A school robotics team needs a competition robot for one season's game. The robot gathers woven balls from the floor, stores them, and throws them forward into an opponent's trailer on command, while it tows a trailer of its own. Opponents dodge, so it must be able to set off sideways without first turning its body. The team builds one machine, which meets hard collisions in two-minute matches and is repaired in a crowded pit between them.

The game's rules fix much of the hardware. The robot may run only on the game's wheels: 152 × 25 mm, hard tread, 9.5 mm axle. On the slick plastic floor their friction coefficient is about 0.1. Motors (337 W at most), controls, camera and the 12 V, 18 Ah battery (181 × 76 × 167 mm) come from the permitted list. Bumpers bolt on with M6 screws. One switch must cut the battery, and a lost radio link must stop every drive.

The team works with a sponsor's general engineering shop (machining, sheet metal, welding, woodwork, printing, painting). Local firms do casting, moulding, gear cutting and heat treatment, and catalogue parts come within days.

| Target | Value |
|---|---|
| Number a year | 1 |
| Starting box, without hitch and bumpers | 711 × 965 × 1,524 mm |
| Mass, without battery and bumpers | 54.4 kg at most |
| Balls | 229 mm, 170 g; hold 12 or more, lift 2.4 kg |
| Height of ball's centre at release | 1.2 m or more |
| Speed under load | 2.5 m/s or more |
| Change from forward to sideways travel | 0.5 s at most |
| Trailer hitch | 178 mm wide, 6.35 mm pin, 74 mm above floor; 300 N steady pull |
| Collision | 8 g sideways; 16 kg trailer at 8 g |
| Camera | lens 0.9 m up or more, sees 80° to each side |
| Battery change | no tools, 2 minutes |

# The design

## What the floor and the balls ask

With bumpers and balls the robot will weigh about 65 kg, or 160 N a wheel. At a friction coefficient of 0.1 each wheel can push only 16 N. Thrust is therefore limited by weight, and all four wheels must be driven to use all of it.

Balls enter at the front, near the floor, and leave at the front above 1.2 m. Twelve balls in two lanes means six to a lane.

| Choice | Option | At the brief's limits | Verdict |
|---|---|---|---|
| Ball store | Flat hopper | 4 × 3 balls fill the whole plan; it needs a separate lift, and four lanes must merge | Lost |
| | Straight lift at the front | 1,106 mm between first and last ball: five a lane, ten in all | Lost |
| | Arch that leans back and returns | 1,385 mm: six a lane, twelve in all; a seventh only if the balls squash in the bends | Taken |
| Sideways travel | Fixed wheels, turn the body | 4 × 16 N at half a 743 mm track turns 7.5 kg m² through 90° in 1.4 s at best | Lost |
| | Four steered wheels | 0.3 to 0.4 s | Taken |
| Steering motors | One for each wheel | Four motors and four controllers | Lost |
| | One for each axle | Two of each; alike they crab, opposed they turn | Taken |

## An arch inside the box

Two trusses of 5 mm plate stand 560 mm apart inside. They lean back to a knee 355 mm behind the middle, then come forward to the head. Below the head, rollers sit at 203 mm pitch along two rows, and the rows are staggered by half a pitch. The pick-up roller's belts clear the floor by 20 mm. The front roller opposite bites 10 mm into the top of a ball on the floor.

Round polyurethane belts, four to a span, link the rollers. A wide flat belt would need tracking at every bend; round belts stay in their grooves, and if one snaps, three are left in that span. Each lane rides on two belts 124 mm apart, where a ball is 193 mm thick. The runs leave 163 mm, so ball and belts together must give 30 mm. That is firm grip, and its drag needs a trial.

Each run carries half the balls: 1.2 kg × 9.81 × 30.6 mm = 0.36 N m, against the gearmotor's rated 2 N m. The rest is for squeeze and bearings. The belts run at about 2.1 m/s and slip in a jam.

Three exit rollers have two small motors of their own, at 1,860 rpm unloaded. They cannot hold balls back against running belts, so a light sensor in the left truss stops the runs when a ball arrives.

## A wheel that swivels under its own motor

Each pod has a 337 W motor above the wheel. Gears of 20 and 76 teeth and a chain from 12 to 38 teeth give 12.0:1. That is 441 rpm or 3.5 m/s unloaded, and 2.9 m/s at rated torque. Rated thrust is 4.9 N m / 76.2 mm = 64 N, four times what the floor holds.

The worst case is a wheel jammed against something solid while the motor stalls: 26 N m / 76.2 mm = 341 N at the tread. The pod hangs on two 6004 bearings 31 mm apart, 287 mm above the floor at the lower one. The upper takes 341 × 287 / 31 = 3.2 kN and the lower 3.5 kN, against a static rating of 5.0 kN. The 20 mm pivot sees 98 N m / 785 mm³ = 125 MPa; even three times that at its sharp shoulder stays below the 500 MPa or so at which 7075-T6 yields.

The wheel's middle plane passes through the steering axis, so thrust has no lever on the steering.

## Steering round the balls

A planetary gearmotor turns each pair by 6.35 mm chain, 18 teeth to 30. It gives 6.3 N m rated and 27 N m stalled at the pods. Swivelling a tread on this floor takes about 16 N × 12.7 mm = 0.2 N m. A quarter turn takes 0.31 s unloaded and 0.40 s at rated torque.

A straight chain between the front pods would cut through the ball channel. The front drive therefore passes behind the conveyor to a jackshaft on the right. A stalled motor pulls 17 N m / 18.3 mm = 930 N on its chain, so each twin sprocket also has a bearing above its teeth. Turnbuckles in both strands set tension and wheel angle. Pins stop the left pods at ±100°, and a potentiometer reads each left pod.

## Frame and hitch

The base is welded mainly from 20 × 35 × 1.5 mm tube on a 2 mm pan. The hitch hangs below the rail, where bolts would bend a 1.5 mm wall, so it is bolted to a 5 mm plate that is welded to rail and pan. The trailer at 8 g pulls 16 × 8 × 9.81 = 1,256 N. At the pan the plate sees 1,256 × 35 / 742 = 59 MPa, and beside a weld 6061 yields at about 105 MPa.

## Pieces for a single machine

One machine pays for no moulds or dies, so stock sections, laser-cut sheet and turned bar do nearly everything.

| Pieces | Material | Process and what it asks |
|---|---|---|
| Rails, posts, mast | 6061 tube | Sawn, drilled, welded; closed mast tubes need vents |
| Trusses, cheeks, pod plates | 6061 plate | Laser; holes that locate parts are drilled or reamed |
| Skins, brackets, deck | 5052 sheet | Laser, rolled or bent; 5 mm screw holes take up weld errors |
| Pivots, pivot housings, large gears, steering and wheel sprockets | 7075 | Turned; gears hobbed, sprocket teeth milled |
| Pinions, drive sprockets, small shafts | 42CrMo4 | Turned; pinion hardened at the teeth |
| Rollers | 6061 tube, NR sleeves, ABS pulleys | Sawn and turned, glued |
| Trays, battery door | Polycarbonate | Routed; insulates the controller's case, which is tied to the battery's minus |
| Gear covers | PETG | Printed |

Motors, wheels, bearings, chain, belts, servos and electronics are bought.

## Leads that move

Drive controllers sit in the side bays behind open windows, where their fans get air. Each pod's leads hang in a 240 mm loop, of which full lock takes an estimated 190 mm. Five grommets pass the deck clear of the chains. Leads to the head and camera climb the front edges of the arch, outside the ball channel.

## Building and pit work

The order is frame, rivet nuts, trays, steering motors, arch and rollers, pods, chains, deck, belts, mast, battery and skins. Pods go in from below as finished units. Belts are welded into loops in place. The battery door lifts off two slackened thumb screws and two studs, and the strap is hook and loop. How long a pod or a belt takes to change between matches isn't shown and must be timed.

## Check against the brief

| Target | Result |
|---|---|
| One a year | Met: drilling jigs, but no moulds or dies |
| Box | Met as drawn: 708.4 × 961 × 1,502.5 mm over screw heads, against 711 × 965 × 1,524 mm; 744 mm long with hitch. The 2.6 mm left in length must cover the errors of frame and arch, so the length is to be measured as soon as the arch stands on the frame |
| Mass | To be tested: estimated 58 kg less the 5.9 kg battery is 52.1 kg of the 54.4 kg allowed, but cables and errors could use up the margin |
| 12 balls, 2.4 kg | Missed with scattered balls: six a lane fit by length, but the sensor stops both runs at the first ball's edge, so a load of twelve needs balls that enter close together in both lanes. Running belts bring the first ball there in 1,385 / 2,100 = 0.66 s. Before release, the runs must be made to advance, while gathering, only when both lanes have a ball waiting at the mouth; whether a lone ball stays there, and how much slower gathering becomes, has to be tried. The torque suffices for the lift; the squeeze is untried |
| Release height | Met: 1,343 mm against 1,200 mm |
| Throw into a trailer | Not shown: the exit belts run at about 6 m/s unloaded; the ball's speed and reach must be worked out, then tried |
| 2.5 m/s | Met: 2.9 m/s at rated torque |
| Sideways in 0.5 s | To be tested: 0.40 s at rated torque, without the motor's run-up |
| Hitch, 300 N | Met: sizes as given, 14 MPa in the plate against 105 MPa |
| Bumpers on M6 screws | Threads met: 14 M6 rivet nuts; the bumpers aren't in the model yet |
| Collision | To be tested: trusses are estimated to yield at 9 g sideways; the trailer at 8 g puts 59 MPa in the hitch plate |
| Camera | Met: ±90° against 80°; lens at 1,047 mm level, 946 mm tilted fully down, against 900 mm |
| Battery change | No tools: met without bumpers; the way out past rear bumpers, and the 2 minutes, to be tested; bumpers that block the door must be parted there |
| Switch and lost link | 120 A breaker cuts the battery: met; link loss to be tested |

The machine is tall and tips at an estimated 25°. In the crowded pit it could fall on someone: on its wheels, without battery and with its weight in the middle, a push of 52.1 × 9.81 × 0.245 m / 1.5 m = 83 N at shoulder height is enough. There it therefore stays strapped by its handles to a welded steel cart, which is pit kit and not in the model. Two beams under the bumper rails, 0.4 m up, leave the pods free to drop out. The cart weighs at least 30 kg and measures 1.2 m each way between its braked castors, so the two together stand (52.1 + 30) × 9.81 × 0.6 m / 1.5 m = 322 N; I allow 250 N for someone who stumbles against them. The model still lacks any means of making the runs wait for a ball in each lane. Some other weak spots stay open. The right pods have neither stop nor angle sensor and follow the left ones through chains, three in series at the front; they need stops and potentiometers of their own. If the light sensor fails, balls leave unasked, so it must be wired to make a dead sensor or broken lead stop the runs.

design.py (build123d, millimetres) builds the pieces and their assembly, and ends with product, the parts list, where each made piece names the folder of its shop programs. Its other words: bodies: what moves as one, the first standing still; joins: how the copies of a body hold; joints: a tree, each at 0 in the pose drawn; stops: copies that meet at the end of a range; couples: gears, screws, belts and cables; rolls: how it runs on the floor; cables: drawn only; order: each copy with the way it comes from, and how far; show: about six seconds of the product at work; along: threaded on before the wire is fixed; yearly: how many are made in a year; spec: the ratings, loads, sizes and flows of such a product; drives: what moves each axis; tools: tool points with their payload. Part 1 of 4:

FILE: design.py
"""Luna-Tick: a 2009 competition robot with four steered wheels and a belt conveyor arch that stores and throws balls."""

from collections import defaultdict
from math import acos, asin, atan2, cos, degrees, dist, pi, radians, sin, tan

from build123d import *


def polar(radius, angle, origin=(0, 0)):
    return origin[0] + radius * cos(radians(angle)), origin[1] + radius * sin(radians(angle))


def heading(a, b):
    return degrees(atan2(b[1] - a[1], b[0] - a[0]))


def on_span(a, b, along, aside=0):
    """A point so far from a toward b, and so far to the right of that line."""
    return polar(aside, heading(a, b) - 90, polar(along, heading(a, b), a))


def spaced(radius, angles, origin=(0, 0)):
    return [polar(radius, angle, origin) for angle in angles]


def mirrored(points):
    return [(x, side * y) for side in SIDES for x, y in points]


# x is forward, y to the left, z up
SIDES = LEFT, RIGHT = 1, -1
X, Y, Z = Vector(1, 0, 0), Vector(0, 1, 0), Vector(0, 0, 1)
BREAK = 0.4  # lead-in chamfer on turned edges
PLATE_BREAK, SHEET_BREAK = 0.3, 0.2  # cut edges that hands meet are broken on both faces, on plate and on sheet to 1 mm
CLEAR = {3: 3.4, 4: 4.5, 5: 5.5, 6: 6.6}  # clearance holes, ISO 273
PILOT, SMALL_PILOT, VENT = 3.2, 2.2, 3  # for tapping screws 4.2 and 2.9; vent of a welded tube
PANEL_HOLE, CLOSE_HOLE = 5, 4.2  # panels' screw holes take up the welded frame's errors; an M4 screw locates its piece in a close hole
RIVET_NUTS, RIVET_NUT_HEAD = {4: (6, 10), 6: (9, 14)}, 0.5  # hole and length: M4 for deck and battery door, M6 for the bumpers
RIVET_NUT_D, BUMPER_NUT_D = RIVET_NUTS[4][0], RIVET_NUTS[6][0]
BOND = 0.1  # thickness of a glue line
PRESS, SEAT, SLIP = 0.01, 0.01, 0.03  # journals over size (k5), bearing seats under size (M7), play of a sliding fit

# Base
BASE_LENGTH, BASE_WIDTH, DECK_Z, SKIRT_Z = 700, 954, 320, 109  # front to rear, across, top and bottom of the skins
REAR_R, FRONT_R, SKIN_T, DECK_T, PAN_T, PANE_T = 100, 45, 1, 1.5, 2, 1.5
RAIL_W, RAIL_H, WALL = 20, 35, 1.5  # welded tube frame behind the skins
TOWER_Y, PLATE_T, CHEEK_T = 285, 5, 3  # outer face of the arch; its trusses bear a sideways blow of 8 g
TOWER_IN, CHEEK_IN = TOWER_Y - PLATE_T, TOWER_Y - CHEEK_T
FRAME_X, FRAME_Y = BASE_LENGTH / 2 - SKIN_T, BASE_WIDTH / 2 - SKIN_T
REAR_CORNER = (REAR_R - BASE_LENGTH / 2, BASE_WIDTH / 2 - REAR_R)
FRONT_CORNER = (BASE_LENGTH / 2 - FRONT_R, BASE_WIDTH / 2 - FRONT_R)
END_X, SIDE_Y, INNER_Y = FRAME_X - RAIL_W / 2, FRAME_Y - RAIL_W / 2, TOWER_Y + RAIL_W / 2
BAY_X, BAY_Y, BAY_INNER = FRAME_X - RAIL_W, FRAME_Y - RAIL_W, TOWER_Y + RAIL_W  # faces of the rails toward the pods
PAN_Z, FRAME_TOP = SKIRT_Z + PAN_T, DECK_Z - DECK_T - RIVET_NUT_HEAD
LOWER_Z, UPPER_Z, MID_Z = PAN_Z + RAIL_H / 2, FRAME_TOP - RAIL_H / 2, (SKIRT_Z + DECK_Z) / 2
POST_LENGTH = UPPER_Z - LOWER_Z - RAIL_H
WINDOW_X, WINDOW_RIM = (-165, 158), (6, 37)
POST_X = (WINDOW_X[0] - RAIL_W / 2, WINDOW_X[1] + RAIL_W / 2)
ROW_IN = 5  # the screw rows lie this far from the rails' middle, toward the window
ROWS = (ROW_IN - (UPPER_Z - MID_Z), UPPER_Z - MID_Z - ROW_IN)
POST_ROWS = (-30, 30)
REAR_SKIN_X, FRONT_SKIN_X, PANE_X = (-222, POST_X[0]), (POST_X[1], 230, 288), (-145, 138)
REAR_SKIN_Y, FRONT_SKIN_Y, DOOR_Y = (INNER_Y, 350), (INNER_Y, 410), (-200, 200)
DECK_SIDE_X, DECK_INNER_X, DECK_REAR_Y, DECK_FRONT_Y = (-222, -192, 254, 293), (-150, 160), (180, 358), (INNER_Y, 370)
DECK_SCREWS = mirrored([*[(x, SIDE_Y) for x in DECK_SIDE_X], *[(x, INNER_Y) for x in DECK_INNER_X], *[(-END_X, y) for y in DECK_REAR_Y], *[(END_X, y) for y in DECK_FRONT_Y]])
NOTCH_X, NOTCH_Y, HAND_SLOT = -30, TOWER_Y + 1, (150, 32)
HAND_SLOT_AT = (-62, BAY_Y + 1 - HAND_SLOT[1] / 2)  # the slots reach the upper side rails, which are the handles
BUMPER_RAIL, BUMPER_RAIL_X, BUMPER_SIDE_X = 25, (-245, 313), (-230, 3, 298)
BUMPER_REAR_Y, BUMPER_FRONT_Y = (130, 330), (330, 410)  # rear and front bumpers are bolted from below
BUMPER_NUTS = mirrored([*[(-END_X, y) for y in BUMPER_REAR_Y], *[(END_X, y) for y in BUMPER_FRONT_Y]])
CORNER_T = 5  # plates that close the lower frame's corners
KEYHOLE, DOOR_LIFT = 17, 14  # the door lifts off its slackened thumb screws and its two studs
THUMB_HEAD, STUD_HEAD, STUD_SHOULDER = (16, 3.5), (9, 2.5), (4.8, 1.8)
SILL_X, TRAY_X, TRAY_T = -20, 165, 3  # lower cross rail and side trays
TRAY_Z, TRAY_RAIL_Z = PAN_Z + RAIL_W, PAN_Z + RAIL_W / 2
TRAY_SCREWS = [(way * (TRAY_X - RAIL_W / 2), y) for way in (-1, 1) for y in (320, 441)]
POD_HATCH_R = 83  # the pods go in from below
HITCH_WIDTH, HITCH_Z, HITCH_H, HITCH_DEPTH, HITCH_T, HITCH_PLATE_T = 178, 74, 44, 36, 3, 5  # the game's trailer hitch
HITCH_BOLT_Y, HITCH_PIN_OUT, HITCH_PIN_D = (-32, 32), 25, 6.35
# A crush tube passes one wall of its rail and stands proud of it, so its bolt clamps the other wall; outside and bore
TOWER_TUBE, CRUSH_PROUD, CRUSH_PLAY = (10, CLEAR[5]), 0.5, 0.2
CRUSH_LENGTH = RAIL_W - WALL + CRUSH_PROUD

# Arch: nodes as (x, z)
PITCH, WEB, WEB_SLOPE = 203, 246, 3  # roller to roller along a chord; inner to outer chord
LEAN, RISE, ROOF = 117.5, 68.5, 20  # the chords' angles from forward, from the foot to the head; the knee stays inside the rules' box
HEAD_HEIGHT, HEAD_LENGTH = 242, 114
NODE_R, MEMBER_W, HEAD_CHORD_W, HEAD_GUSSET, CORNER_R = 38, 38, 46, 14, 2.5
INNER = {k: polar((k - 1) * PITCH, LEAN, (210, 424)) for k in range(5)}
INNER[5] = polar(PITCH, RISE, INNER[4])
INNER[6] = polar(PITCH, ROOF, INNER[5])
INNER[7] = polar(HEAD_LENGTH, 0, INNER[6])
OUTER = {k: polar(-WEB, WEB_SLOPE, INNER[k]) for k in range(6)}
OUTER[-1] = polar(-PITCH, LEAN, OUTER[0])  # pick-up roller at the floor
OUTER[6] = polar(PITCH, RISE, OUTER[5])
OUTER[8], OUTER[9] = polar(HEAD_HEIGHT, 90, INNER[6]), polar(HEAD_HEIGHT, 90, INNER[7])
OUTER[7] = on_span(OUTER[6], OUTER[8], PITCH)
ROWS_OF_NODES = {"outer": OUTER, "inner": INNER}
WEBS = [(0, 1), (1, 2), (2, 2), (2, 3), (3, 3), (3, 4), (4, 4), (5, 4), (5, 5), (6, 5), (7, 5), (7, 6), (8, 6), (9, 7)]  # outer node, inner node
FOOT_Z, TOWER_BOLT_Z, FOOT_BOLT_GAP, FOOT_PLAY = FRAME_TOP - RAIL_H, UPPER_Z, 20, 0.4
FEET = [(OUTER[0], OUTER[1]), (OUTER[0], INNER[1]), (INNER[0], INNER[1])]
FOOT_BOLTS = [(a[0] + (TOWER_BOLT_Z - a[1]) / tan(radians(heading(a, b))) + way * FOOT_BOLT_GAP / 2, TOWER_BOLT_Z) for a, b in FEET for way in (-1, 1)]
CHEEK_BOLTS = [(x, TOWER_BOLT_Z) for x in (68, 185, 315)]
CHEEK_POST_Z, CHEEK_RAIL_X = (165, 205), (30, 125)
CHEEK_SCREWS = [*[(END_X, z) for z in CHEEK_POST_Z], *[(x, TRAY_RAIL_Z) for x in CHEEK_RAIL_X]]
CHEEK_OUTLINE = [(FRAME_X, FRAME_TOP), (FRAME_X, SKIRT_Z), (180, 28), (135, 28), (0, SKIRT_Z), (0, 140), (-110, 140), (-110, 243), (-20, 243), (-20, FRAME_TOP)]
# Rods brace the trusses sideways; each lies close beside a roller and behind its chord, where no ball reaches it
TIE_D, TIE_SCREW, TIE_THREAD, TIE_ALONG, TIE_BACK = 12, 6, 18, 37, 12.5
TIE_NODES = [(INNER, 1, 0), (INNER, 4, 5), (INNER, 5, 4), (INNER, 6, 5), (OUTER, 3, 2), (OUTER, 4, 5), (OUTER, 6, 5), (OUTER, 9, 8)]  # row, node, toward
TIE_SIDES = [(toward - k) * (1 if row is INNER else -1) for row, k, toward in TIE_NODES]
TIES = [on_span(row[k], row[toward], TIE_ALONG, side * TIE_BACK) for (row, k, toward), side in zip(TIE_NODES, TIE_SIDES)]
ANGLE_LEG, ANGLE_LENGTH, ANGLE_OUT, ANGLE_RIVET_OUT, ANGLE_RIVET_GAP, RIVET_HOLE = 20, 112, MEMBER_W / 2, 7, 90, 3.1  # angles that stiffen the chords
SHEET_SPANS, GUIDE_T, GUIDE_HALF = [(INNER[k], INNER[k + 1]) for k in (4, 5)], 0.8, TOWER_IN - 1  # bright sheets behind the belts in the arch's throat
GUIDE_RIVETS = [(u * ANGLE_RIVET_GAP / 2, v * (TOWER_IN - ANGLE_OUT + ANGLE_RIVET_OUT)) for u in (-1, 1) for v in (-1, 1)]
ANGLE_SPANS = [(OUTER[2], OUTER[3]), (INNER[2], INNER[3]), *SHEET_SPANS]
ANGLE_RIVETS = [on_span(a, b, (PITCH + way * ANGLE_RIVET_GAP) / 2, ANGLE_RIVET_OUT) for a, b in ANGLE_SPANS for way in (-1, 1)]

# Rollers: steps are (diameter, from, to) along the axis
ROLLER_D, ROLLER_WALL, ROLLER_LENGTH = 48, 0.9, 2 * (TOWER_IN - 12)
SLEEVE_BORE, SLEEVE_WALL, SLEEVE_GAP = ROLLER_D + 2 * BOND, 0.8, 0.5  # pulleys and thin grip sleeves are glued on the tube
SLEEVE_D, BELT_D, BELT_PITCH = SLEEVE_BORE + 2 * SLEEVE_WALL, 5, 124
PULLEY_D, PULLEY_W, PULLEY_ROOT, GROOVE_W, GROOVE_Y = 60, 16, SLEEVE_BORE + 3, 5.5, 3.6  # a groove for each of two belts
SLEEVE_LENGTH, END_SLEEVE_LENGTH = BELT_PITCH - PULLEY_W - 2 * SLEEVE_GAP, 72
BELT_Y = [k * BELT_PITCH for k in (-1.5, -0.5, 0.5, 1.5)]  # two belts to each of two lanes of balls
ROLLER_BEARING, PIVOT_BEARING, SHAFT_BEARING = (12, 21, 5), (20, 42, 12), (10, 19, 5)  # 6801, 6004, 6800
PLUG = [(ROLLER_D - 2 * ROLLER_WALL - 2 * BOND, -12, 0), (ROLLER_D, 0, 2), (14.5, 2, 4), (ROLLER_BEARING[0] + PRESS, 4, 9)]
PLUG_RECESS, DRIVE_HEX, HEX_PLAY = [(42, -12, 0)], 8, 0.1
BLOCK_T, BLOCK_SCREW_R = 8, 15  # bearing blocks behind the nodes
BLOCK_D, BLOCK_PILOT, INTAKE_BLOCK_T = 40, 17, BLOCK_T + PLATE_T - CHEEK_T
GEARBOX_BOLT_R, GEARBOX_BOSS = 31, 3
GEARBOX_NOSE = (BLOCK_PILOT - 0.05, PLATE_T + 2.5)  # it passes the truss and centres the gearbox in the bearing block
GEARBOX_BOLTS, GEARBOX_H, GEARBOX_MOTOR_OUT = (-23, 67, 222), 46, 67
HEAD_MOTOR_BOLTS, HEAD_MOTOR_H, HEAD_MOTOR_OUT = (75, 180, 285), 16, 26
# Roller drives: side, direction of the motor from the roller, bolt angles
ROLLER_DRIVES = {("inner", 2): (RIGHT, 68, GEARBOX_BOLTS), ("outer", 2): (LEFT, 201, GEARBOX_BOLTS),
                 ("inner", 7): (RIGHT, 215, HEAD_MOTOR_BOLTS), ("outer", 8): (RIGHT, 0, HEAD_MOTOR_BOLTS)}
BALL_D, BALL_SQUEEZED, BALL_STRIP_W, BALL_STRIP_T = 229, 214, 32, 2
# A light sensor on the left truss looks across both lanes, is blind to the truss beyond them, and stops the runs when a ball reaches the exit rollers
EYE_AT, EYE, EYE_HOLE = polar(HEAD_HEIGHT / 2, 90, INNER[6]), (20, 36, 12), 10
EYE_SCREWS = spaced(13, (90, 270), EYE_AT)

# Mast and camera
MAST_TUBE, MAST_FOOT_T, MAST_TOP_Z, MAST_PLATE_T = 20, 5, 875, 3
MAST_Y = TOWER_IN - MAST_FOOT_T
LEG_FROM, LEG_TO = (208, MAST_Y, 478), (246, 14, MAST_TOP_Z)
ARM_Z = MAST_TOP_Z - MAST_TUBE / 2
ARM_FOOT_AT = on_span(INNER[3], INNER[4], (ARM_Z - INNER[3][1]) / sin(radians(LEAN)))
ARM_FROM, ARM_TO = (ARM_FOOT_AT[0], MAST_Y, ARM_Z), (218, 0, ARM_Z)
ARM_FOOT, ARM_FOOT_HOLES = (78, 40), [(-30, 0), (30, 0)]
LEG_FOOT = [(172, 455), (224, 455), (224, 501), (190, 501), (170, 530), (150, 519)]
LEG_FOOT_HOLES = [on_span(INNER[1], INNER[2], s, -3) for s in (58, 98)]
MAST_PLATE, CHANNEL_X, CHANNEL_LENGTH, CHANNEL_W, CHANNEL_H = (78, 62), 240, 76, 44, 40
CHANNEL_HOLE, CHANNEL_HOLE_PITCH = 19, 25
BRACKET_T, BRACKET_R = 1.5, 1.5
SERVO, SERVO_HOLES, SERVO_SHAFT_OUT = (40, 20, 27), (48, 10), 10  # standard hobby servo; the height is below its ears
SERVO_EAR, SERVO_TOP, HORN_TOP, HORN_SCREW_R = 2.5, 10, 16, 8
SERVO_RANGE = 90  # each way; the camera looks ahead and level at the middle of both servos' travel
SERVO_SCREWS = [(SERVO_SHAFT_OUT + u * SERVO_HOLES[0] / 2, v * SERVO_HOLES[1] / 2) for u in (-1, 1) for v in (-1, 1)]
PAN_X, PAN_SERVO_Z = 233, MAST_TOP_Z + MAST_PLATE_T + CHANNEL_H
YOKE_Z, YOKE_W, YOKE_H, YOKE_Y, TILT_UP = PAN_SERVO_Z + HORN_TOP, 42, 66, (-34, 47), 42
CRADLE_W, CRADLE_SHELF, CRADLE_Y, CAMERA_TILT = 26, 10, 31, 17
CAMERA, CAMERA_AHEAD, TRIPOD_SCREW = (34, 55, 85), 6, 6.35  # Axis 206, with its middle ahead of its 1/4-20 thread
TILT_BUSH = (8, 4.2, 5.5)  # outside, bore, length; it is screwed to the cradle and turns in the yoke

# Pods, from the floor on the steering axis
WHEELBASE, TRACK = 490, 743
WHEEL_D, WHEEL_W, TREAD_T, HUB_W, HUB_PILOT, HUB_BOLT_R = 152.4, 25.4, 10, 28, (36, 2), 23.8  # kit wheel, six holes on 47.6
WHEEL_BEARING = (9.525, 28.575, 9.525)  # 1614
AXLE_Z, AXLE_HOLE, CHAIN_CENTRES = WHEEL_D / 2, 9.6, 88  # 54 links are taut at 88.2, so a new chain has 0.3 of slack
COUNTER_Z = AXLE_Z + CHAIN_CENTRES
HUB_PLATE = (60, HUB_PILOT[0] + 0.5, 3)  # outside, bore, thickness; it spreads the bolts' load over the plastic hub
MODULE, PINION_TEETH, GEAR_TEETH, BACKLASH = 1, 20, 76, 0.08
MOTOR_Z = COUNTER_Z + MODULE * (PINION_TEETH + GEAR_TEETH) / 2
CIM_D, CIM_LENGTH, CIM_PILOT, CIM_SCREW_X, CIM_SHAFT, CIM_KEY = 63.5, 110, 19, 25.4, 8, (2, 4.9)  # CIM motor face
CIM_THREAD = (4.83, 0.794)  # 10-32 UNF
POD_IN, POD_CHEEK_T, POD_W, POD_TOP_T, POD_TOP_Z, POD_NOSE_R = 35, 5, 82, 10, 256, 16
POD_OUT, POD_TOP_W, POD_SCREW_X, POD_SCREW_DEPTH, POD_WINDOW = POD_IN + POD_CHEEK_T, POD_W - 4, 28, 13, (30, 120)
POD_DOWEL, POD_DOWEL_X, POD_DOWEL_DEPTH = (4, 12), 18, 7  # two dowels locate each cheek on a milled edge of the pod's top
# One dowel stands in a round hole, the other in a slot that takes up the error in their distance; both cheeks have the slot at the same end of the pod
DOWEL_HOLE, DOWEL_SLOT_TRAVEL, POD_SCREW_Z = POD_DOWEL[0] + SLIP, 1, POD_TOP_Z - POD_TOP_T / 2
CHEEK_TOP_SCREWS = [(x, POD_SCREW_Z) for x in (-POD_SCREW_X, POD_SCREW_X)]
MOTOR_CHEEK_SLOT, ENCODER_CHEEK_SLOT = (POD_DOWEL_X, POD_SCREW_Z), (-POD_DOWEL_X, POD_SCREW_Z)
BEARING_FLANGE, END_FLOAT = 1, 0.2  # F6800: the flanges lie inside the cheeks and so trap the countershaft
RACE_IN, RACE_OUT = POD_IN - BEARING_FLANGE, POD_OUT - BEARING_FLANGE
CHAIN_PITCH, CHAIN_BUSH, CHAIN_H, CHAIN_INSIDE, CHAIN_W, TOOTH_W, SEAT_R = 6.35, 3.3, 5.8, 3.2, 7, 2.8, 1.7  # ANSI 25
DRIVE_TEETH, WHEEL_TEETH, POD_TEETH, TWIN_TEETH = 12, 38, 30, 18  # ANSI B29.1 allows a hub of 16.6 under 12 teeth
WHEEL_RATIO = GEAR_TEETH / PINION_TEETH * WHEEL_TEETH / DRIVE_TEETH


def pitch_r(teeth):
    return CHAIN_PITCH / 2 / sin(pi / teeth)


def tip_d(teeth):
    return round(CHAIN_PITCH * (0.6 + 1 / tan(pi / teeth)), 1)


CHAIN_Y = 23  # inner face of the wheel's sprockets
# An idler touches the new chain, and is moved in along its slot to take up 1 % of wear
IDLER, IDLER_BELOW, IDLER_TRAVEL, IDLER_LUG_R = (20, 10.2, 14.3), 40, 13, 9  # outside, bore, length; below the countershaft
IDLER_BUSH = [(16, 0, 1.5), (10, 1.5, 16)]
CHAIN_FLARE = asin((pitch_r(WHEEL_TEETH) - pitch_r(DRIVE_TEETH)) / CHAIN_CENTRES)
IDLER_AT = ((pitch_r(DRIVE_TEETH) + (CHAIN_H + IDLER[0]) / 2) / cos(CHAIN_FLARE) + IDLER_BELOW * tan(CHAIN_FLARE), COUNTER_Z - IDLER_BELOW)
WHEEL_SPROCKET = [(58, HUB_W / 2 - CHAIN_Y, 0), (tip_d(WHEEL_TEETH), 0, TOOTH_W)]
WHEEL_SPROCKET_BORE = [(HUB_PILOT[0], HUB_W / 2 - CHAIN_Y, TOOTH_W)]
DRIVE_SPROCKET, DRIVE_SPROCKET_BORE = [(tip_d(DRIVE_TEETH), 0, TOOTH_W), (16, TOOTH_W, 9.5)], [(12, 0, 9.5)]
DRIVE_PIN_Y, GEAR_PIN_Y, SMALL_PIN = 29, 54, 3
COUNTERSHAFT = [(6.35, -49, -RACE_OUT), (SHAFT_BEARING[0] + PRESS, -RACE_OUT, END_FLOAT - RACE_IN), (12.5, END_FLOAT - RACE_IN, CHAIN_Y), (12 - SLIP, CHAIN_Y, RACE_IN),
                (SHAFT_BEARING[0] + PRESS, RACE_IN, RACE_OUT), (10 - SLIP, RACE_OUT, 58)]
GEAR = [(12.5, RACE_OUT, 41.5), (MODULE * (GEAR_TEETH + 2), 41.5, 49.5), (20, 49.5, 58)]
GEAR_BORE, GEAR_HOLE, GEAR_HOLE_R = [(10, RACE_OUT, 58)], 15, 23
PINION, PINION_BORE, PINION_SCREW_Y = [(MODULE * (PINION_TEETH + 2), 41, 50), (16, 50, 58)], [(CIM_SHAFT, 41, 58)], 54
COVER_ROOM, COVER_WALL, COVER_DEPTH, COVER_SCREWS = 2, 1.6, 20, [(-33, 200), (33, 200)]  # keeps fingers out of the gears
HUB_END = HUB_W / 2 + HUB_PILOT[1]
SPACER_D, SPACER_BORE = 14, 9.8
AXLE_SPACER_LENGTH, HUB_SPACER_LENGTH = POD_IN - HUB_END, 2 * (HUB_END - WHEEL_BEARING[2])
ENCODER_SCREW_X, DISC_HUB_R, DISC_SCREW_Z, DISC_SCREW_ANGLE = 16, 6, 3.5, 45

# Steering
STEER_RANGE = 100
POD_PLATE_Z, POD_PLATE_T, POD_PLATE_X = 288, 5, 200
HOUSING_Z, HOUSING_H, HOUSING_D = 281, 43, 50  # the bearings stand 31 apart and bear 490 N at the tread; a blocked wheel gives 340
HOUSING = [(80, 0, POD_PLATE_Z - HOUSING_Z), (HOUSING_D, POD_PLATE_Z - HOUSING_Z, HOUSING_H)]
HOUSING_BORE = [(PIVOT_BEARING[1] - SEAT, 0, PIVOT_BEARING[2]), (37, PIVOT_BEARING[2], HOUSING_H - PIVOT_BEARING[2]), (PIVOT_BEARING[1] - SEAT, HOUSING_H - PIVOT_BEARING[2], HOUSING_H)]
STOP_R, STOP_PIN, STOP_FINGER, STOP_T = 33, (6, 16), (10, 39), 5
HOUSING_SCREWS, HOUSING_HOLE = spaced(STOP_R, (0, 140, 220)), HOUSING_D + 0.3
STOP_ANGLE = STEER_RANGE + degrees(asin((STOP_FINGER[0] + STOP_PIN[0]) / 2 / STOP_R))
STOP_PINS = spaced(STOP_R, (STOP_ANGLE, -STOP_ANGLE))
PIVOT_FLANGE, PIVOT_PILOT, PIVOT_NECK, PIVOT_TOP = (46, 4), 16, 24, 100
PIVOT = [(PIVOT_PILOT - SLIP, -5, 0), (PIVOT_FLANGE[0], 0, PIVOT_FLANGE[1]), (PIVOT_NECK - SLIP, PIVOT_FLANGE[1], HOUSING_Z - POD_TOP_Z),
         (PIVOT_BEARING[0] - PRESS, HOUSING_Z - POD_TOP_Z, 67.5), (9.5, 67.5, 71.5), (12, 71.5, 88), (9.5, 88, PIVOT_TOP)]
PIVOT_SCREWS = spaced(17.5, range(45, 360, 90))
PIVOT_SPACER = (PIVOT_NECK, PIVOT_BEARING[0] + 0.2, HOUSING_H - 2 * PIVOT_BEARING[2])  # outside, bore, length
PIVOT_COLLAR = (PIVOT_NECK, 12.2, 4)
CHAIN_Z, CHAIN_STEP = POD_TOP_Z + PIVOT_FLANGE[1], 9  # underside of the lower teeth; the upper chains run one step higher
POD_SPROCKET = [(tip_d(POD_TEETH), 0, TOOTH_W), (PIVOT_FLANGE[0], TOOTH_W, TOOTH_W + CHAIN_STEP)]
POD_SPROCKET_BORE = [(PIVOT_NECK, 0, TOOTH_W + CHAIN_STEP)]
HANGER_Z, HANGER_T, HANGER_W, HANGER_SCREW_R, HANGER_HOLE = 245, 5, 46, 17.5, 24.2
HANGER_TOP = HANGER_Z + HANGER_T
TWIN_FROM, TWIN_PIN_Z, TWIN_PIN = HANGER_TOP - CHAIN_Z, -5, 4
# Each twin sprocket has a journal on top, which runs in a steady plate on two posts, so that its chains pull between two bearings
STEADY_BEARING, STEADY_Z, STEADY_T, STEADY_W, STEADY_POST_R = (15, 24, 5), 276, 5, 38, 33  # F6802
STEADY_POST, STEADY_POSTS = (16, CLEAR[6], STEADY_Z - HANGER_TOP), spaced(STEADY_POST_R, (0, 180))
TWIN_TEETH_TOP, TWIN_SHOULDER = CHAIN_STEP + TOOTH_W, STEADY_Z - BEARING_FLANGE - CHAIN_Z
TWIN = [(12.5, TWIN_FROM, TWIN_FROM + 1), (20, TWIN_FROM + 1, 0), (tip_d(TWIN_TEETH), 0, TOOTH_W), (26, TOOTH_W, CHAIN_STEP), (tip_d(TWIN_TEETH), CHAIN_STEP, TWIN_TEETH_TOP),
        (17.5, TWIN_TEETH_TOP, TWIN_SHOULDER), (STEADY_BEARING[0] + PRESS, TWIN_SHOULDER, TWIN_SHOULDER + STEADY_BEARING[2])]
TWIN_BORE = [(10, TWIN_FROM, TWIN[-1][2])]
JACK_X, STEER_SHAFT_TOP = WHEELBASE / 2 - 292, 28  # 116 links to the front pods
JACK_HOUSING = [(44, -8, 0), (24, 0, HANGER_T)]
JACK_BORE = [(16, -8, 0), (SHAFT_BEARING[1] - SEAT, 0, HANGER_T)]
JACKSHAFT = [(12.5, -5, 0), (SHAFT_BEARING[0] + PRESS, 0, HANGER_T), (10 - SLIP, HANGER_T, STEER_SHAFT_TOP)]
HANGER_ENDS = (TOWER_Y - TRACK / 2, FRAME_X - WHEELBASE / 2)
CROSS_X = (TRACK / 2 - INNER_Y - WHEELBASE / 2, JACK_X)
SENSOR_Z, SENSOR_BRACKET_W, SENSOR_BRACKET_T = 388, 40, 2
SENSOR_BRACKET = [(-82, DECK_Z + 1), (-60, DECK_Z + 1), (-24, SENSOR_Z - 1), (18, SENSOR_Z - 1)]  # middle of the sheet, from the pivot
SENSOR_SCREWS, SENSOR_BUSH, SENSOR_WINDOW = [(-74, -11), (-74, 11)], 10, (40, 20)

# Electrics: where each unit stands (x, y, turn), and half the distance between its screws
EAR_T = 3
JAGUAR_SCREW, VICTOR_SCREW, SPIKE_SCREW, BREAKER_SCREW, PLUG_SCREW, GYRO_SCREW = 32, 31, 27, 30, 24, 16
TRAY_JAGUARS = {RIGHT: [(80, -400, 0), (-80, -400, 180)], LEFT: [(84, 412, 0), (70, 343, 180)]}  # front wheel, rear wheel
DECK_JAGUARS = [(-92, 158, 90), (-92, -140, -90)]
SPIKES = [(-122, -338, 0), (-243, -245, -90)]
BREAKER, RADIO, GYRO, LAMP = (-236, 240, 0), (-174, 29, 40), (-208, -118, 0), (-174, 338)
VICTORS = [(-108, 414, 90), (-108, 335, 90)]  # front and rear steering
PLUG_AT, PLUG_FEET, PLUG_PLATE_X, PLUG_PLATE_H = (-270, 200), -19, (-345, -238), 66  # the battery's plug, on a plate just inside the door
PLUG_SCREWS = spaced(PLUG_SCREW, (90, 270), (PLUG_AT[0] - PLUG_FEET, PLUG_AT[1]))
BOARD_AT, BOARD, BOARD_SCREWS = (-252, -165, 0), (110, 172, 24), [(u * 40, v * 93) for u in (-1, 1) for v in (-1, 1)]
CRIO_AT, CRIO, CRIO_SCREWS = (-80, -128, 0), (88, 250, 60), [(u * 14, v * 132) for u in (-1, 1) for v in (-1, 1)]
# The controller's case is tied to the battery's minus, so it is bolted to a plastic tray, and its bolts hang free in holes of the pan
CRIO_TRAY, CRIO_TRAY_SCREWS, CRIO_NUT_ROOM = (CRIO[0], 310), [(u * 14, v * 147) for u in (-1, 1) for v in (-1, 1)], 18
PAN_WINDOWS = [((-80, -128), (64, 220)), ((-252, -165), (84, 140)), ((-82, 165), (76, 220))]  # middle and size; they save weight
SIDECAR_AT, SIDECAR, SIDECAR_SCREW = (-33, 204), (124, 66, 14), 69
BATTERY_AT, BATTERY, STRAP_W, STRAP_T = (-238, 140), (167, 181, 76), 25, 1.5  # 12 V 18 Ah, on its side with its posts toward the door
CRADLE_T, CRADLE_H, CRADLE_PLAY, STRAP_SLOT = 2, 28, 2, (26, 4)  # the cradle takes any battery of 181 +-2
BATTERY_STOP, BATTERY_STOP_Y, BATTERY_STOP_GAP = 50, 50, 0.3  # two stubs of rail ahead of the battery take its load in a collision
GROMMET_HOLE, GROMMET_BORE, LAMP_HOLE = 36, 30, 22.5  # the lamp's is the 22 mm panel hole of IEC 60947-5-1
GROMMETS = [(-135, 245), (-92, 66), (-92, -42), (-135, -238), (-88, 262)]  # all between the cross rails, away from the chains


def ears(place, half):
    """The two screws of a unit that stands at (x, y, turn)."""
    return spaced(half, (place[2] + 90, place[2] - 90), place[:2])


def shifted(points, origin):
    return [(origin[0] + x, origin[1] + y) for x, y in points]


def block(thickness):
    """Outside and bore of a bearing block."""
    shoulder = thickness - ROLLER_BEARING[2]
    return [(BLOCK_D, 0, thickness)], [(BLOCK_PILOT, 0, shoulder), (ROLLER_BEARING[1] - SEAT, shoulder, thickness)]


def block_angle(row, k):
    """The screws of a bearing block lie along the chord, or halfway between its two directions."""
    ways = [heading(row[i], row[i + 1]) for i in (k - 1, k) if i in row and i + 1 in row]
    return sum(ways) / len(ways)


def block_screws(row, k):
    return spaced(BLOCK_SCREW_R, (block_angle(row, k), block_angle(row, k) + 180), row[k])


def drive_bolts(row, k):
    side, angle, bolts = ROLLER_DRIVES[row, k]
    return spaced(GEARBOX_BOLT_R, [angle - side * bolt for bolt in bolts], ROWS_OF_NODES[row][k])


ARM_SCREWS = [polar(s, LEAN, ARM_FOOT_AT) for s, _ in ARM_FOOT_HOLES]
PIVOTS = mirrored([(WHEELBASE / 2, TRACK / 2), (-WHEELBASE / 2, TRACK / 2)])
SIDECAR_SCREWS = spaced(SIDECAR_SCREW, (0, 180), SIDECAR_AT)


# ---------------------------------------------------------------- features that many pieces share

def holes(points, d):
    with Locations(*points):
        Circle(d / 2, mode=Mode.SUBTRACT)


def bores(plane, points, d, depth=None):
    """Holes square to a plane: right through, or so deep into the piece behind it."""
    with BuildSketch(plane, mode=Mode.PRIVATE) as circles:
        with Locations(*points):
            Circle(d / 2)
    extrude(circles.sketch, amount=-depth if depth else BASE_WIDTH, both=not depth, mode=Mode.SUBTRACT)


def polygon(points, mode=Mode.ADD):
    turns_left = sum(a[0] * b[1] - a[1] * b[0] for a, b in zip(points, points[1:] + points[:1])) > 0
    return Polygon(*(points if turns_left else points[::-1]), align=None, mode=mode)


def bar(a, b, width, mode=Mode.ADD):
    with Locations(((a[0] + b[0]) / 2, (a[1] + b[1]) / 2)):
        Rectangle(dist(a, b), width, rotation=heading(a, b), mode=mode)


def box(x, y, z, mode=Mode.ADD):
    """A block between two values along each axis."""
    with Locations((min(x), min(y), min(z))):
        Box(abs(x[1] - x[0]), abs(y[1] - y[0]), abs(z[1] - z[0]), align=Align.MIN, mode=mode)


def boss(d, z0, z1, points=((0, 0),), mode=Mode.ADD):
    with Locations(*[(x, y, (z0 + z1) / 2) for x, y in points]):
        Cylinder(d / 2, abs(z1 - z0), mode=mode)


def both(half):
    return -half, half


def contour(steps, side=1):
    """Points (r, z) along turned steps, with a chamfer on each edge that stands out; side is -1 in a bore."""
    points = []
    for k, (d, z0, z1) in enumerate(steps):
        for z, way, other in ((z0, 1, k - 1), (z1, -1, k + 1)):
            rise = side * (d - steps[other][0]) / 2 if 0 <= other < len(steps) else BREAK
            edge = [(d / 2 - side * BREAK, z), (d / 2, z + way * BREAK)][::way] if rise >= BREAK else [(d / 2, z)]
            points += [p for p in edge if p not in points]
    return points


def turned(outside, inside=()):
    """The half section of a turned piece, to be revolved about Z."""
    bore = contour(inside, -1) if inside else []
    if not inside or inside[-1][2] < outside[-1][2]:
        floor = inside[-1][2] if inside else outside[0][1]
        bore = bore[:-2] + [(d / 2, floor) for d, _, _ in inside[-1:]] + [(0, floor), (0, outside[-1][2])]
    with BuildSketch(Plane.XZ, mode=Mode.PRIVATE) as half:
        polygon(contour(outside) + bore[::-1])
    return half.sketch


def folded(points, t, radius, plane=Plane.XY):
    """The section of a bent sheet: points along its middle, and the inside radius."""
    with BuildSketch(plane, mode=Mode.PRIVATE) as section:
        with BuildLine():
            FilletPolyline(*points, radius=radius + t / 2)
        trace(line_width=t)
    return section.sketch


def tube(ends, height, across=(), down=(), width=RAIL_W, crushed=()):
    """A rectangular tube along X. across: (x, z, d) of holes through both sides; down: (x, d) through top and bottom;
    crushed: (x, outside, bore) of crush tubes, which enter by the +Y side."""
    with BuildPart() as piece:
        with BuildSketch(Plane.YZ.offset(ends[0])):
            Rectangle(width, height)
            Rectangle(width - 2 * WALL, height - 2 * WALL, mode=Mode.SUBTRACT)
        extrude(amount=ends[1] - ends[0])
        for x, z, d in across:
            bores(Plane.XZ, [(x, z)], d)
        for x, d in down:
            bores(Plane.XY, [(x, 0)], d)
        for x, outside, bore in crushed:
            bores(Plane.XZ, [(x, 0)], bore)
            bores(Plane((0, width / 2, 0), x_dir=X, z_dir=Y), [(x, 0)], outside + CRUSH_PLAY, WALL)
    return piece.part


def ring(outside, bore, length):
    with BuildPart() as piece:
        revolve(turned([(outside, 0, length)], [(bore, 0, length)]), Axis.Z)
    return piece.part


def hose(outside, bore, length):
    with BuildPart() as piece:
        with BuildSketch():
            Circle(outside / 2)
            Circle(bore / 2, mode=Mode.SUBTRACT)
        extrude(amount=length / 2, both=True)
    return piece.part


def tooth_gap(teeth):
    """One gap of a sprocket, on +X: the seat's floor, its end on the pitch polygon, the flank's end beyond the tip, and the flank's centre."""
    seat, following = (pitch_r(teeth), 0), polar(pitch_r(teeth), 360 / teeth)
    return (seat[0] - SEAT_R, 0), on_span(seat, following, SEAT_R), polar(CHAIN_PITCH - SEAT_R, heading(following, seat) + 36, following), following


def sprocket_gaps(teeth, z):
    floor, side, top, _ = tooth_gap(teeth)
    other_side, other_top = (side[0], -side[1]), (top[0], -top[1])
    with BuildSketch(mode=Mode.PRIVATE) as gap:
        with BuildLine():
            ThreePointArc(other_side, floor, side)
            RadiusArc(side, top, SEAT_R - CHAIN_PITCH)
            Polyline(top, (top[0] + CHAIN_PITCH / 2, 0), other_top)
            RadiusArc(other_top, other_side, SEAT_R - CHAIN_PITCH)
        make_face()
    with BuildSketch(Plane.XY.offset(z), mode=Mode.PRIVATE) as gaps:
        with PolarLocations(0, teeth):
            add(gap.sketch)
    return gaps.sketch


def gear_gaps(teeth, z):
    """The gaps between 20 degree involute teeth, each flank drawn as one arc; a tooth stands on +X."""
    pitch = MODULE * teeth / 2
    base, root = pitch * cos(radians(20)), pitch - 1.25 * MODULE

    def involute(r):
        return tan(acos(base / r)) - acos(base / r)

    start = max(base, root + 0.3 * MODULE)
    radii = [start + (pitch + 1.1 * MODULE - start) * k / 2 for k in range(3)]
    angles = [degrees((pi * MODULE / 2 + BACKLASH) / 2 / pitch + involute(r) - involute(pitch)) for r in radii]
    upper, lower = ([polar(r, way * a) for r, a in zip(radii, angles)] for way in (1, -1))
    with BuildSketch(mode=Mode.PRIVATE) as gap:
        with BuildLine():
            ThreePointArc(*upper)
            Polyline(upper[-1], (pitch + 2 * MODULE, 0), lower[-1])
            ThreePointArc(*lower)
            Polyline(lower[0], polar(root, -0.6 * angles[0]), polar(root, 0.6 * angles[0]), upper[0])
        make_face()
    with BuildSketch(Plane.XY.offset(z), mode=Mode.PRIVATE) as gaps:
        with PolarLocations(0, teeth, start_angle=180 / teeth):
            add(gap.sketch)
    return gaps.sketch


# ---------------------------------------------------------------- welded frame

def screw_row(places, d=PILOT):
    return [(x, -ROW_IN, d) for x in places]


def make_side_rail():
    return tube((REAR_CORNER[0], FRONT_CORNER[0]), RAIL_H, screw_row(REAR_SKIN_X + PANE_X + FRONT_SKIN_X), [(x, RIVET_NUT_D) for x in DECK_SIDE_X])


REAR_ROW = screw_row([side * y for side in SIDES for y in REAR_SKIN_Y]) + screw_row(DOOR_Y, RIVET_NUT_D)
TOWER_CRUSHED = [(x, *TOWER_TUBE) for x, _ in FOOT_BOLTS + CHEEK_BOLTS]


def make_upper_rear_rail():
    return tube(both(REAR_CORNER[1]), RAIL_H, REAR_ROW, [(side * y, RIVET_NUT_D) for y in DECK_REAR_Y for side in SIDES])


def make_lower_rear_rail():
    return tube(both(REAR_CORNER[1]), RAIL_H, REAR_ROW, [(side * y, BUMPER_NUT_D) for y in BUMPER_REAR_Y for side in SIDES])


def make_front_rail():
    return tube((TOWER_Y, FRONT_CORNER[1]), RAIL_H, screw_row(FRONT_SKIN_Y), [(y, RIVET_NUT_D) for y in DECK_FRONT_Y] + [(y, BUMPER_NUT_D) for y in BUMPER_FRONT_Y])


def make_inner_rail():
    return tube(both(BAY_X), RAIL_H, down=[(x, RIVET_NUT_D) for x in DECK_INNER_X], crushed=TOWER_CRUSHED)


def make_cross_rail():
    return tube(both(TOWER_Y), RAIL_H, [(0, 0, VENT)])


def make_sill():
    return tube(both(TOWER_Y), RAIL_W, [(0, 0, VENT)])


def make_post():
    return tube(both(POST_LENGTH / 2), RAIL_W, [(z, 0, PILOT) for z in POST_ROWS])


def make_front_post():
    return tube(both(POST_LENGTH / 2), RAIL_W, [(z, 0, PILOT) for z in POST_ROWS], [(z - MID_Z, PILOT) for z in CHEEK_POST_Z])


def make_tray_rail():
    return tube(both(TRAY_X), RAIL_W, [(x, 0, PILOT) for x in CHEEK_RAIL_X])


def make_tray_bearer():
    return tube((BAY_INNER, BAY_Y), RAIL_W, down=[(y, PILOT) for _, y in TRAY_SCREWS[:2]])


def make_hanger_stub():
    return tube((HANGER_TOP, FOOT_Z), RAIL_W, [((HANGER_TOP + FOOT_Z) / 2, 0, VENT)])


def make_bumper_rail():
    """Its ends stay open under the skirt, so they are deburred inside and out."""
    with BuildPart() as piece:
        add(tube(BUMPER_RAIL_X, BUMPER_RAIL, [(x, 0, BUMPER_NUT_D) for x in BUMPER_SIDE_X], width=BUMPER_RAIL))
        chamfer(piece.faces().filter_by(Plane.YZ).edges(), PLATE_BREAK)
    return piece.part


def make_battery_stop():
    return tube(both(BATTERY_STOP / 2), RAIL_H)


def corner_plate(way, corner, radius):
    """A quarter ring from the end of a side rail to the end of a front (1) or rear (-1) rail."""
    with BuildPart() as piece:
        with BuildSketch():
            with Locations(corner):
                Circle(radius - SKIN_T)
                Circle(radius - SKIN_T - RAIL_W, mode=Mode.SUBTRACT)
            with Locations((corner[0] + way * radius / 2, corner[1] + radius / 2)):
                Rectangle(radius, radius, mode=Mode.INTERSECT)
        extrude(amount=CORNER_T)
    return piece.part


def make_front_corner_plate():
    return corner_plate(1, FRONT_CORNER, FRONT_R)


def make_rear_corner_plate():
    return corner_plate(-1, REAR_CORNER, REAR_R)


def make_plug_plate():
    with BuildPart() as piece:
        with BuildSketch() as face:
            bar((PLUG_PLATE_X[0], PLUG_AT[1]), (PLUG_PLATE_X[1], PLUG_AT[1]), PLUG_PLATE_H)
            fillet(face.vertices(), CHEEK_T)
            holes(PLUG_SCREWS, PILOT)
        extrude(amount=CHEEK_T)
    return piece.part


def bush(outside, bore, length):
    with BuildPart() as piece:
        revolve(turned([(outside, *both(length / 2))]), Axis.Z)
        bores(Plane.XY, [(0, 0)], bore)
    return piece.part


def make_tower_crush_tube():
    return bush(*TOWER_TUBE, CRUSH_LENGTH)


def base_plan(notch_x, notch_y):
    """The base seen from above, inside its skin, with the opening for the conveyor."""
    with BuildSketch(mode=Mode.PRIVATE) as plan:
        Rectangle(2 * FRAME_X, 2 * FRAME_Y)
        fillet(plan.vertices().group_by(Axis.X)[0], REAR_R - SKIN_T)
        fillet(plan.vertices().group_by(Axis.X)[-1], FRONT_R - SKIN_T)
        bar((notch_x, 0), (BASE_LENGTH, 0), 2 * notch_y, Mode.SUBTRACT)
    return plan.sketch


PAN_PILOTS = [*shifted(BOARD_SCREWS, BOARD_AT), *shifted(CRIO_TRAY_SCREWS, CRIO_AT)]


def make_belly_pan():
    with BuildPart() as piece:
        with BuildSketch():
            add(base_plan(SILL_X + RAIL_W / 2, TOWER_Y))
            holes(PIVOTS, 2 * POD_HATCH_R)
            for side in SIDES:
                bar((WHEELBASE / 2, 0), (WHEELBASE / 2, side * TRACK / 2), 1.5 * POD_HATCH_R, Mode.SUBTRACT)
                with Locations((0, side * (BAY_INNER + BAY_Y) / 2)):
                    RectangleRounded(2 * (TRAY_X - RAIL_W), BAY_Y - BAY_INNER, 5, mode=Mode.SUBTRACT)  # a socket reaches the tray's nuts
            with Locations(*spaced((BATTERY[0] + STRAP_SLOT[1]) / 2, (0, 180), BATTERY_AT)):
                SlotCenterToCenter(*STRAP_SLOT, rotation=90, mode=Mode.SUBTRACT)
            for middle, size in PAN_WINDOWS:
                with Locations(middle):
                    RectangleRounded(*size, 10, mode=Mode.SUBTRACT)
            holes(shifted(CRIO_SCREWS, CRIO_AT), CRIO_NUT_ROOM)
            holes(BUMPER_NUTS, BUMPER_NUT_D + 4)
            holes(PAN_PILOTS, PILOT)
        extrude(amount=PAN_T)
    return piece.part


def pod_plate(way, corner, radius):
    """Fills a corner of the upper frame and carries a pivot housing; way is 1 at the front, -1 at the rear."""
    pivot, radius = (way * WHEELBASE / 2, TRACK / 2), radius - SKIN_T - WALL
    end, side = polar(radius, 90 - way * 90, corner), polar(radius, 90, corner)
    with BuildPart() as piece:
        with BuildSketch():
            with BuildLine():
                Polyline(side, (corner[0], BAY_Y), (way * POD_PLATE_X, BAY_Y), (way * POD_PLATE_X, BAY_INNER), (way * BAY_X, BAY_INNER), (way * BAY_X, corner[1]), end)
                ThreePointArc(end, polar(radius, 90 - way * 45, corner), side)
            make_face()
            holes([pivot], HOUSING_HOLE)
            holes(shifted(HOUSING_SCREWS, pivot), CLEAR[5])
        extrude(amount=POD_PLATE_T, dir=Z)
    return piece.part


def make_front_pod_plate():
    return pod_plate(1, FRONT_CORNER, FRONT_R)


def make_rear_pod_plate():
    return pod_plate(-1, REAR_CORNER, REAR_R)


def make_hanger_plate():
    with BuildPart() as piece:
        with BuildSketch() as plan:
            bar((HANGER_ENDS[0], 0), (HANGER_ENDS[1], 0), HANGER_W)
            fillet(plan.vertices(), HANGER_T)
            holes([(0, 0)], HANGER_HOLE)
            holes(spaced(HANGER_SCREW_R, (0, 180)), CLEAR[4])
            holes(STEADY_POSTS, CLEAR[6])
        extrude(amount=HANGER_T)
    return piece.part


def make_steady_plate():
    with BuildPart() as piece:
        with BuildSketch():
            RectangleRounded(2 * STEADY_POST_R + STEADY_POST[0] + 4, STEADY_W, 10)
            holes([(0, 0)], STEADY_BEARING[1] - SEAT)
            holes(STEADY_POSTS, CLEAR[6])
        extrude(amount=STEADY_T)
    return piece.part


def make_steady_post():
    return bush(*STEADY_POST)


def trough(half, height, t):
    """The middle line of a U, standing on y = 0, with this half width and height outside."""
    return [(t / 2 - half, height), (t / 2 - half, t / 2), (half - t / 2, t / 2), (half - t / 2, height)]


BATTERY_CRADLE = trough(BATTERY[1] / 2 + CRADLE_PLAY + CRADLE_T, CRADLE_H, CRADLE_T)


def make_battery_cradle():
    with BuildPart() as piece:
        extrude(folded(BATTERY_CRADLE, CRADLE_T, CRADLE_T), amount=BATTERY[0] / 2 - CRADLE_T, both=True)
    return piece.part


# ---------------------------------------------------------------- deck, skins and hitch

SENSOR_FEET = [p for pivot in PIVOTS[:2] for p in shifted(SENSOR_SCREWS, pivot)]
DECK_PILOTS = [*SENSOR_FEET, *ears(BREAKER, BREAKER_SCREW), *ears(GYRO, GYRO_SCREW), *[p for j in DECK_JAGUARS for p in ears(j, JAGUAR_SCREW)],
               *[p for s in SPIKES for p in ears(s, SPIKE_SCREW)]]


def make_deck():
    with BuildPart() as piece:
        with BuildSketch():
            add(base_plan(NOTCH_X, NOTCH_Y))
            with Locations(*mirrored([HAND_SLOT_AT])):
                SlotOverall(*HAND_SLOT, mode=Mode.SUBTRACT)
            holes(PIVOTS, HOUSING_D + 3)
            holes(GROMMETS, GROMMET_HOLE)
            holes([LAMP], LAMP_HOLE)
            holes(DECK_SCREWS, PANEL_HOLE)
            holes(DECK_PILOTS, PILOT)
        extrude(amount=DECK_T)
    return piece.part


SKIN_X, SKIN_Y = FRAME_X + SKIN_T / 2, FRAME_Y + SKIN_T / 2
REAR_SKIN = [(WINDOW_X[0], SKIN_Y), (-SKIN_X, SKIN_Y), (-SKIN_X, TOWER_Y)]
FRONT_SKIN = [(WINDOW_X[1], SKIN_Y), (SKIN_X, SKIN_Y), (SKIN_X, TOWER_Y)]


def skin_screws(places):
    """Rows along both rails, and two screws in the post, as (place, height from the middle)."""
    return [(u, z) for u in places for z in ROWS + POST_ROWS * (u in (*POST_X, INNER_Y))]


def skin(line, radius, side_x, end_y, edge):
    """edge: the break all round its rim, which is brushed on after rolling; 0 gives the skin as it leaves the rolls."""
    with BuildPart() as piece:
        extrude(folded(line, SKIN_T, radius - SKIN_T), amount=(DECK_Z - SKIRT_Z) / 2, both=True)
        if edge:
            rim = piece.faces().sort_by(SortBy.AREA)[:4]
            chamfer([e for e in rim.edges() if e.length > 2 * SKIN_T], edge)
        bores(Plane.XZ, skin_screws(side_x), PANEL_HOLE)
        bores(Plane.YZ, skin_screws(end_y), PANEL_HOLE)
    return piece.part

def make_rear_skin(edge=SHEET_BREAK):
    return skin(REAR_SKIN, REAR_R, REAR_SKIN_X, REAR_SKIN_Y, edge)


def make_front_skin(edge=SHEET_BREAK):
    return skin(FRONT_SKIN, FRONT_R, FRONT_SKIN_X, FRONT_SKIN_Y, edge)


def make_window_frame():
    with BuildPart() as piece:
        with BuildSketch():
            bar((WINDOW_X[0] + FOOT_PLAY, 0), (WINDOW_X[1] - FOOT_PLAY, 0), DECK_Z - SKIRT_Z)
            with Locations((sum(WINDOW_X) / 2, 0)):
                RectangleRounded(WINDOW_X[1] - WINDOW_X[0] - 2 * WINDOW_RIM[0], DECK_Z - SKIRT_Z - 2 * WINDOW_RIM[1], CORNER_R, mode=Mode.SUBTRACT)
            holes(skin_screws(PANE_X), PANEL_HOLE)
        extrude(amount=SKIN_T)
    return piece.part


def make_battery_door():
    with BuildPart() as piece:
        with BuildSketch():
            Rectangle(2 * (TOWER_Y - 1), DECK_Z - SKIRT_Z)
            with Locations((0, SKIRT_Z - MID_Z)):
                RectangleRounded(HITCH_WIDTH + 2, 2 * (PAN_T + RAIL_H + 1), 2, mode=Mode.SUBTRACT)
            for y, z in skin_screws(DOOR_Y):
                holes([(y, z)], PANEL_HOLE)
                bar((y, z), (y, z - DOOR_LIFT), PANEL_HOLE, Mode.SUBTRACT)
                holes([(y, z - DOOR_LIFT)], KEYHOLE if z > 0 else STUD_HEAD[0] + 2)
        extrude(amount=PANE_T)
    return piece.part


def tray(side):
    with BuildPart() as piece:
        with BuildSketch() as plan:
            bar((0, side * (TOWER_Y + 2)), (0, side * (BAY_Y - 1)), 2 * TRAY_X)
            fillet(plan.vertices(), TRAY_T)
            holes([(x, side * y) for x, y in TRAY_SCREWS], PANEL_HOLE)
            holes([p for j in TRAY_JAGUARS[side] for p in ears(j, JAGUAR_SCREW)], CLEAR[4])
            if side == LEFT:
                holes([(JACK_X, TRACK / 2)], 46)  # the front steering motor passes here
                holes([p for v in VICTORS for p in ears(v, VICTOR_SCREW)], CLEAR[4])
        extrude(amount=TRAY_T)
    return piece.part


def make_left_tray():
    return tray(LEFT)


def make_right_tray():
    return tray(RIGHT)


def make_controller_tray():
    with BuildPart() as piece:
        with BuildSketch():
            RectangleRounded(*CRIO_TRAY, TRAY_T)
            holes(CRIO_SCREWS, CLEAR[4])
            holes(CRIO_TRAY_SCREWS, PANEL_HOLE)
        extrude(amount=TRAY_T)
    return piece.part


def make_hitch_plate():
    with BuildPart() as piece:
        with BuildSketch() as face:
            bar((0, HITCH_Z - HITCH_H / 2), (0, PAN_Z + RAIL_H), HITCH_WIDTH)
            fillet(face.vertices(), HITCH_PLATE_T)
            holes([(y, HITCH_Z) for y in HITCH_BOLT_Y], CLEAR[6])
        extrude(amount=HITCH_PLATE_T)
    return piece.part


HITCH = trough(HITCH_H / 2, HITCH_DEPTH, HITCH_T)


def make_hitch():
    """The game trailer's tongue is pinned between its flanges: 178 mm long, pin in the middle, as the rules ask."""
    with BuildPart() as piece:
        extrude(folded(HITCH, HITCH_T, HITCH_T + 1), amount=HITCH_WIDTH / 2, both=True)
        bores(Plane.XZ, [(0, y) for y in HITCH_BOLT_Y], CLEAR[6])
        bores(Plane.YZ, [(HITCH_PIN_OUT, 0)], CLEAR[6])
    return piece.part


# ---------------------------------------------------------------- arch and rollers

def truss(side):
    with BuildPart() as piece:
        with BuildSketch() as face:
            for row in (OUTER, INNER):
                for k in range(max(row)):
                    bar(row[k], row[k + 1], HEAD_CHORD_W if k + 1 == max(row) else MEMBER_W)
                with Locations(*[row[k] for k in row if k > 0]):
                    Circle(NODE_R)
            for outer, inner in WEBS:
                bar(OUTER[outer], INNER[inner], MEMBER_W)
            with Locations(*[(OUTER[k][0] + way * MEMBER_W / 2, OUTER[k][1] - HEAD_CHORD_W / 2) for k, way in ((8, 1), (9, -1))]):
                RegularPolygon(HEAD_GUSSET, 4)
            bar((0, 0), (0, FOOT_Z), BASE_LENGTH, Mode.SUBTRACT)
            offset(amount=CORNER_R)
            offset(amount=-CORNER_R)
            holes([p for row in (OUTER, INNER) for k in row if k > 0 for p in block_screws(row, k)], CLOSE_HOLE)
            holes(FOOT_BOLTS + LEG_FOOT_HOLES + ARM_SCREWS, CLEAR[5])
            holes(TIES, CLEAR[TIE_SCREW])
            holes(ANGLE_RIVETS, RIVET_HOLE)
            for row, k in [node for node, drive in ROLLER_DRIVES.items() if drive[0] == side]:
                holes([ROWS_OF_NODES[row][k]], BLOCK_PILOT + 0.5)
                holes(drive_bolts(row, k), CLEAR[4])
            if side == LEFT:
                holes([EYE_AT], EYE_HOLE)
                holes(EYE_SCREWS, 3)
        extrude(amount=PLATE_T)
    return piece.part


def make_left_truss():
    return truss(LEFT)


def make_right_truss():
    return truss(RIGHT)


def make_intake_cheek():
    """Side wall of the intake: it carries the three lowest rollers, and the truss's feet stand in its notches."""
    with BuildPart() as piece:
        with BuildSketch(mode=Mode.PRIVATE) as notches:
            for a, b in FEET:
                bar(a, b, MEMBER_W + 2 * FOOT_PLAY)
            bar((0, 0), (0, FOOT_Z - FOOT_PLAY), BASE_LENGTH, Mode.SUBTRACT)
        with BuildSketch():
            polygon(CHEEK_OUTLINE)
            add(notches.sketch, mode=Mode.SUBTRACT)
            holes([p for row in (OUTER, INNER) for k in row if k < 1 for p in block_screws(row, k)], CLOSE_HOLE)
            holes(CHEEK_SCREWS, PANEL_HOLE)
            holes(CHEEK_BOLTS, CLEAR[5])
            holes(SIDECAR_SCREWS, PILOT)
        extrude(amount=CHEEK_T)
    return piece.part


def make_tie_rod():
    with BuildPart() as piece:
        Cylinder(TIE_D / 2, 2 * TOWER_IN)
        for way in (-1, 1):
            boss(TIE_SCREW, way * TOWER_IN, way * (TOWER_IN - TIE_THREAD), mode=Mode.SUBTRACT)
    return piece.part


def make_chord_angle():
    with BuildPart() as piece:
        with BuildSketch(Plane.YZ):
            Rectangle(ANGLE_LEG, ANGLE_LEG, align=Align.MIN)
            with Locations((WALL, WALL)):
                Rectangle(ANGLE_LEG, ANGLE_LEG, align=Align.MIN, mode=Mode.SUBTRACT)
        extrude(amount=ANGLE_LENGTH / 2, both=True)
        for leg in (Plane.XY, Plane.XZ):
            bores(leg, [(x, ANGLE_OUT - ANGLE_RIVET_OUT) for x in both(ANGLE_RIVET_GAP / 2)], RIVET_HOLE)
    return piece.part


def make_guide_sheet():
    with BuildPart() as piece:
        with BuildSketch():
            RectangleRounded(ANGLE_LENGTH, 2 * GUIDE_HALF, CORNER_R)
            holes(GUIDE_RIVETS, RIVET_HOLE)
        extrude(amount=GUIDE_T)
    return piece.part


def make_roller_tube():
    return hose(ROLLER_D, ROLLER_D - 2 * ROLLER_WALL, ROLLER_LENGTH)


def make_sleeve():
    return hose(SLEEVE_D, SLEEVE_BORE, SLEEVE_LENGTH)


def make_end_sleeve():
    return hose(SLEEVE_D, SLEEVE_BORE, END_SLEEVE_LENGTH)


PULLEY, PULLEY_BORE = [(PULLEY_D, *both(PULLEY_W / 2))], [(SLEEVE_BORE, *both(PULLEY_W / 2))]


def make_belt_pulley():
    with BuildPart() as piece:
        revolve(turned(PULLEY, PULLEY_BORE), Axis.Z)
        with BuildSketch(Plane.XZ):
            with Locations(*[(PULLEY_ROOT / 2 + GROOVE_W, z) for z in both(GROOVE_Y)]):
                SlotOverall(2 * GROOVE_W, GROOVE_W)
        revolve(axis=Axis.Z, mode=Mode.SUBTRACT)
    return piece.part


def make_roller_plug():
    with BuildPart() as piece:
        revolve(turned(PLUG, PLUG_RECESS), Axis.Z)
    return piece.part


def make_drive_plug():
    with BuildPart() as piece:
        revolve(turned(PLUG), Axis.Z)
        with BuildSketch():
            RegularPolygon(DRIVE_HEX / 2, 6, major_radius=False)
        extrude(amount=ROLLER_D, both=True, mode=Mode.SUBTRACT)
    return piece.part


def bearing_block(thickness):
    with BuildPart() as piece:
        revolve(turned(*block(thickness)), Axis.Z)
        bores(Plane.XY, spaced(BLOCK_SCREW_R, (0, 180)), 4)
    return piece.part


def make_bearing_block():
    return bearing_block(BLOCK_T)


def make_intake_block():
    return bearing_block(INTAKE_BLOCK_T)


# ---------------------------------------------------------------- mast and camera mount

def strut_plane(a, b):
    """A strut's own axes: X along it from its foot, Z square to the robot's width."""
    along = (Vector(b) - Vector(a)).normalized()
    return Plane(a, x_dir=along, z_dir=along.cross(Y))
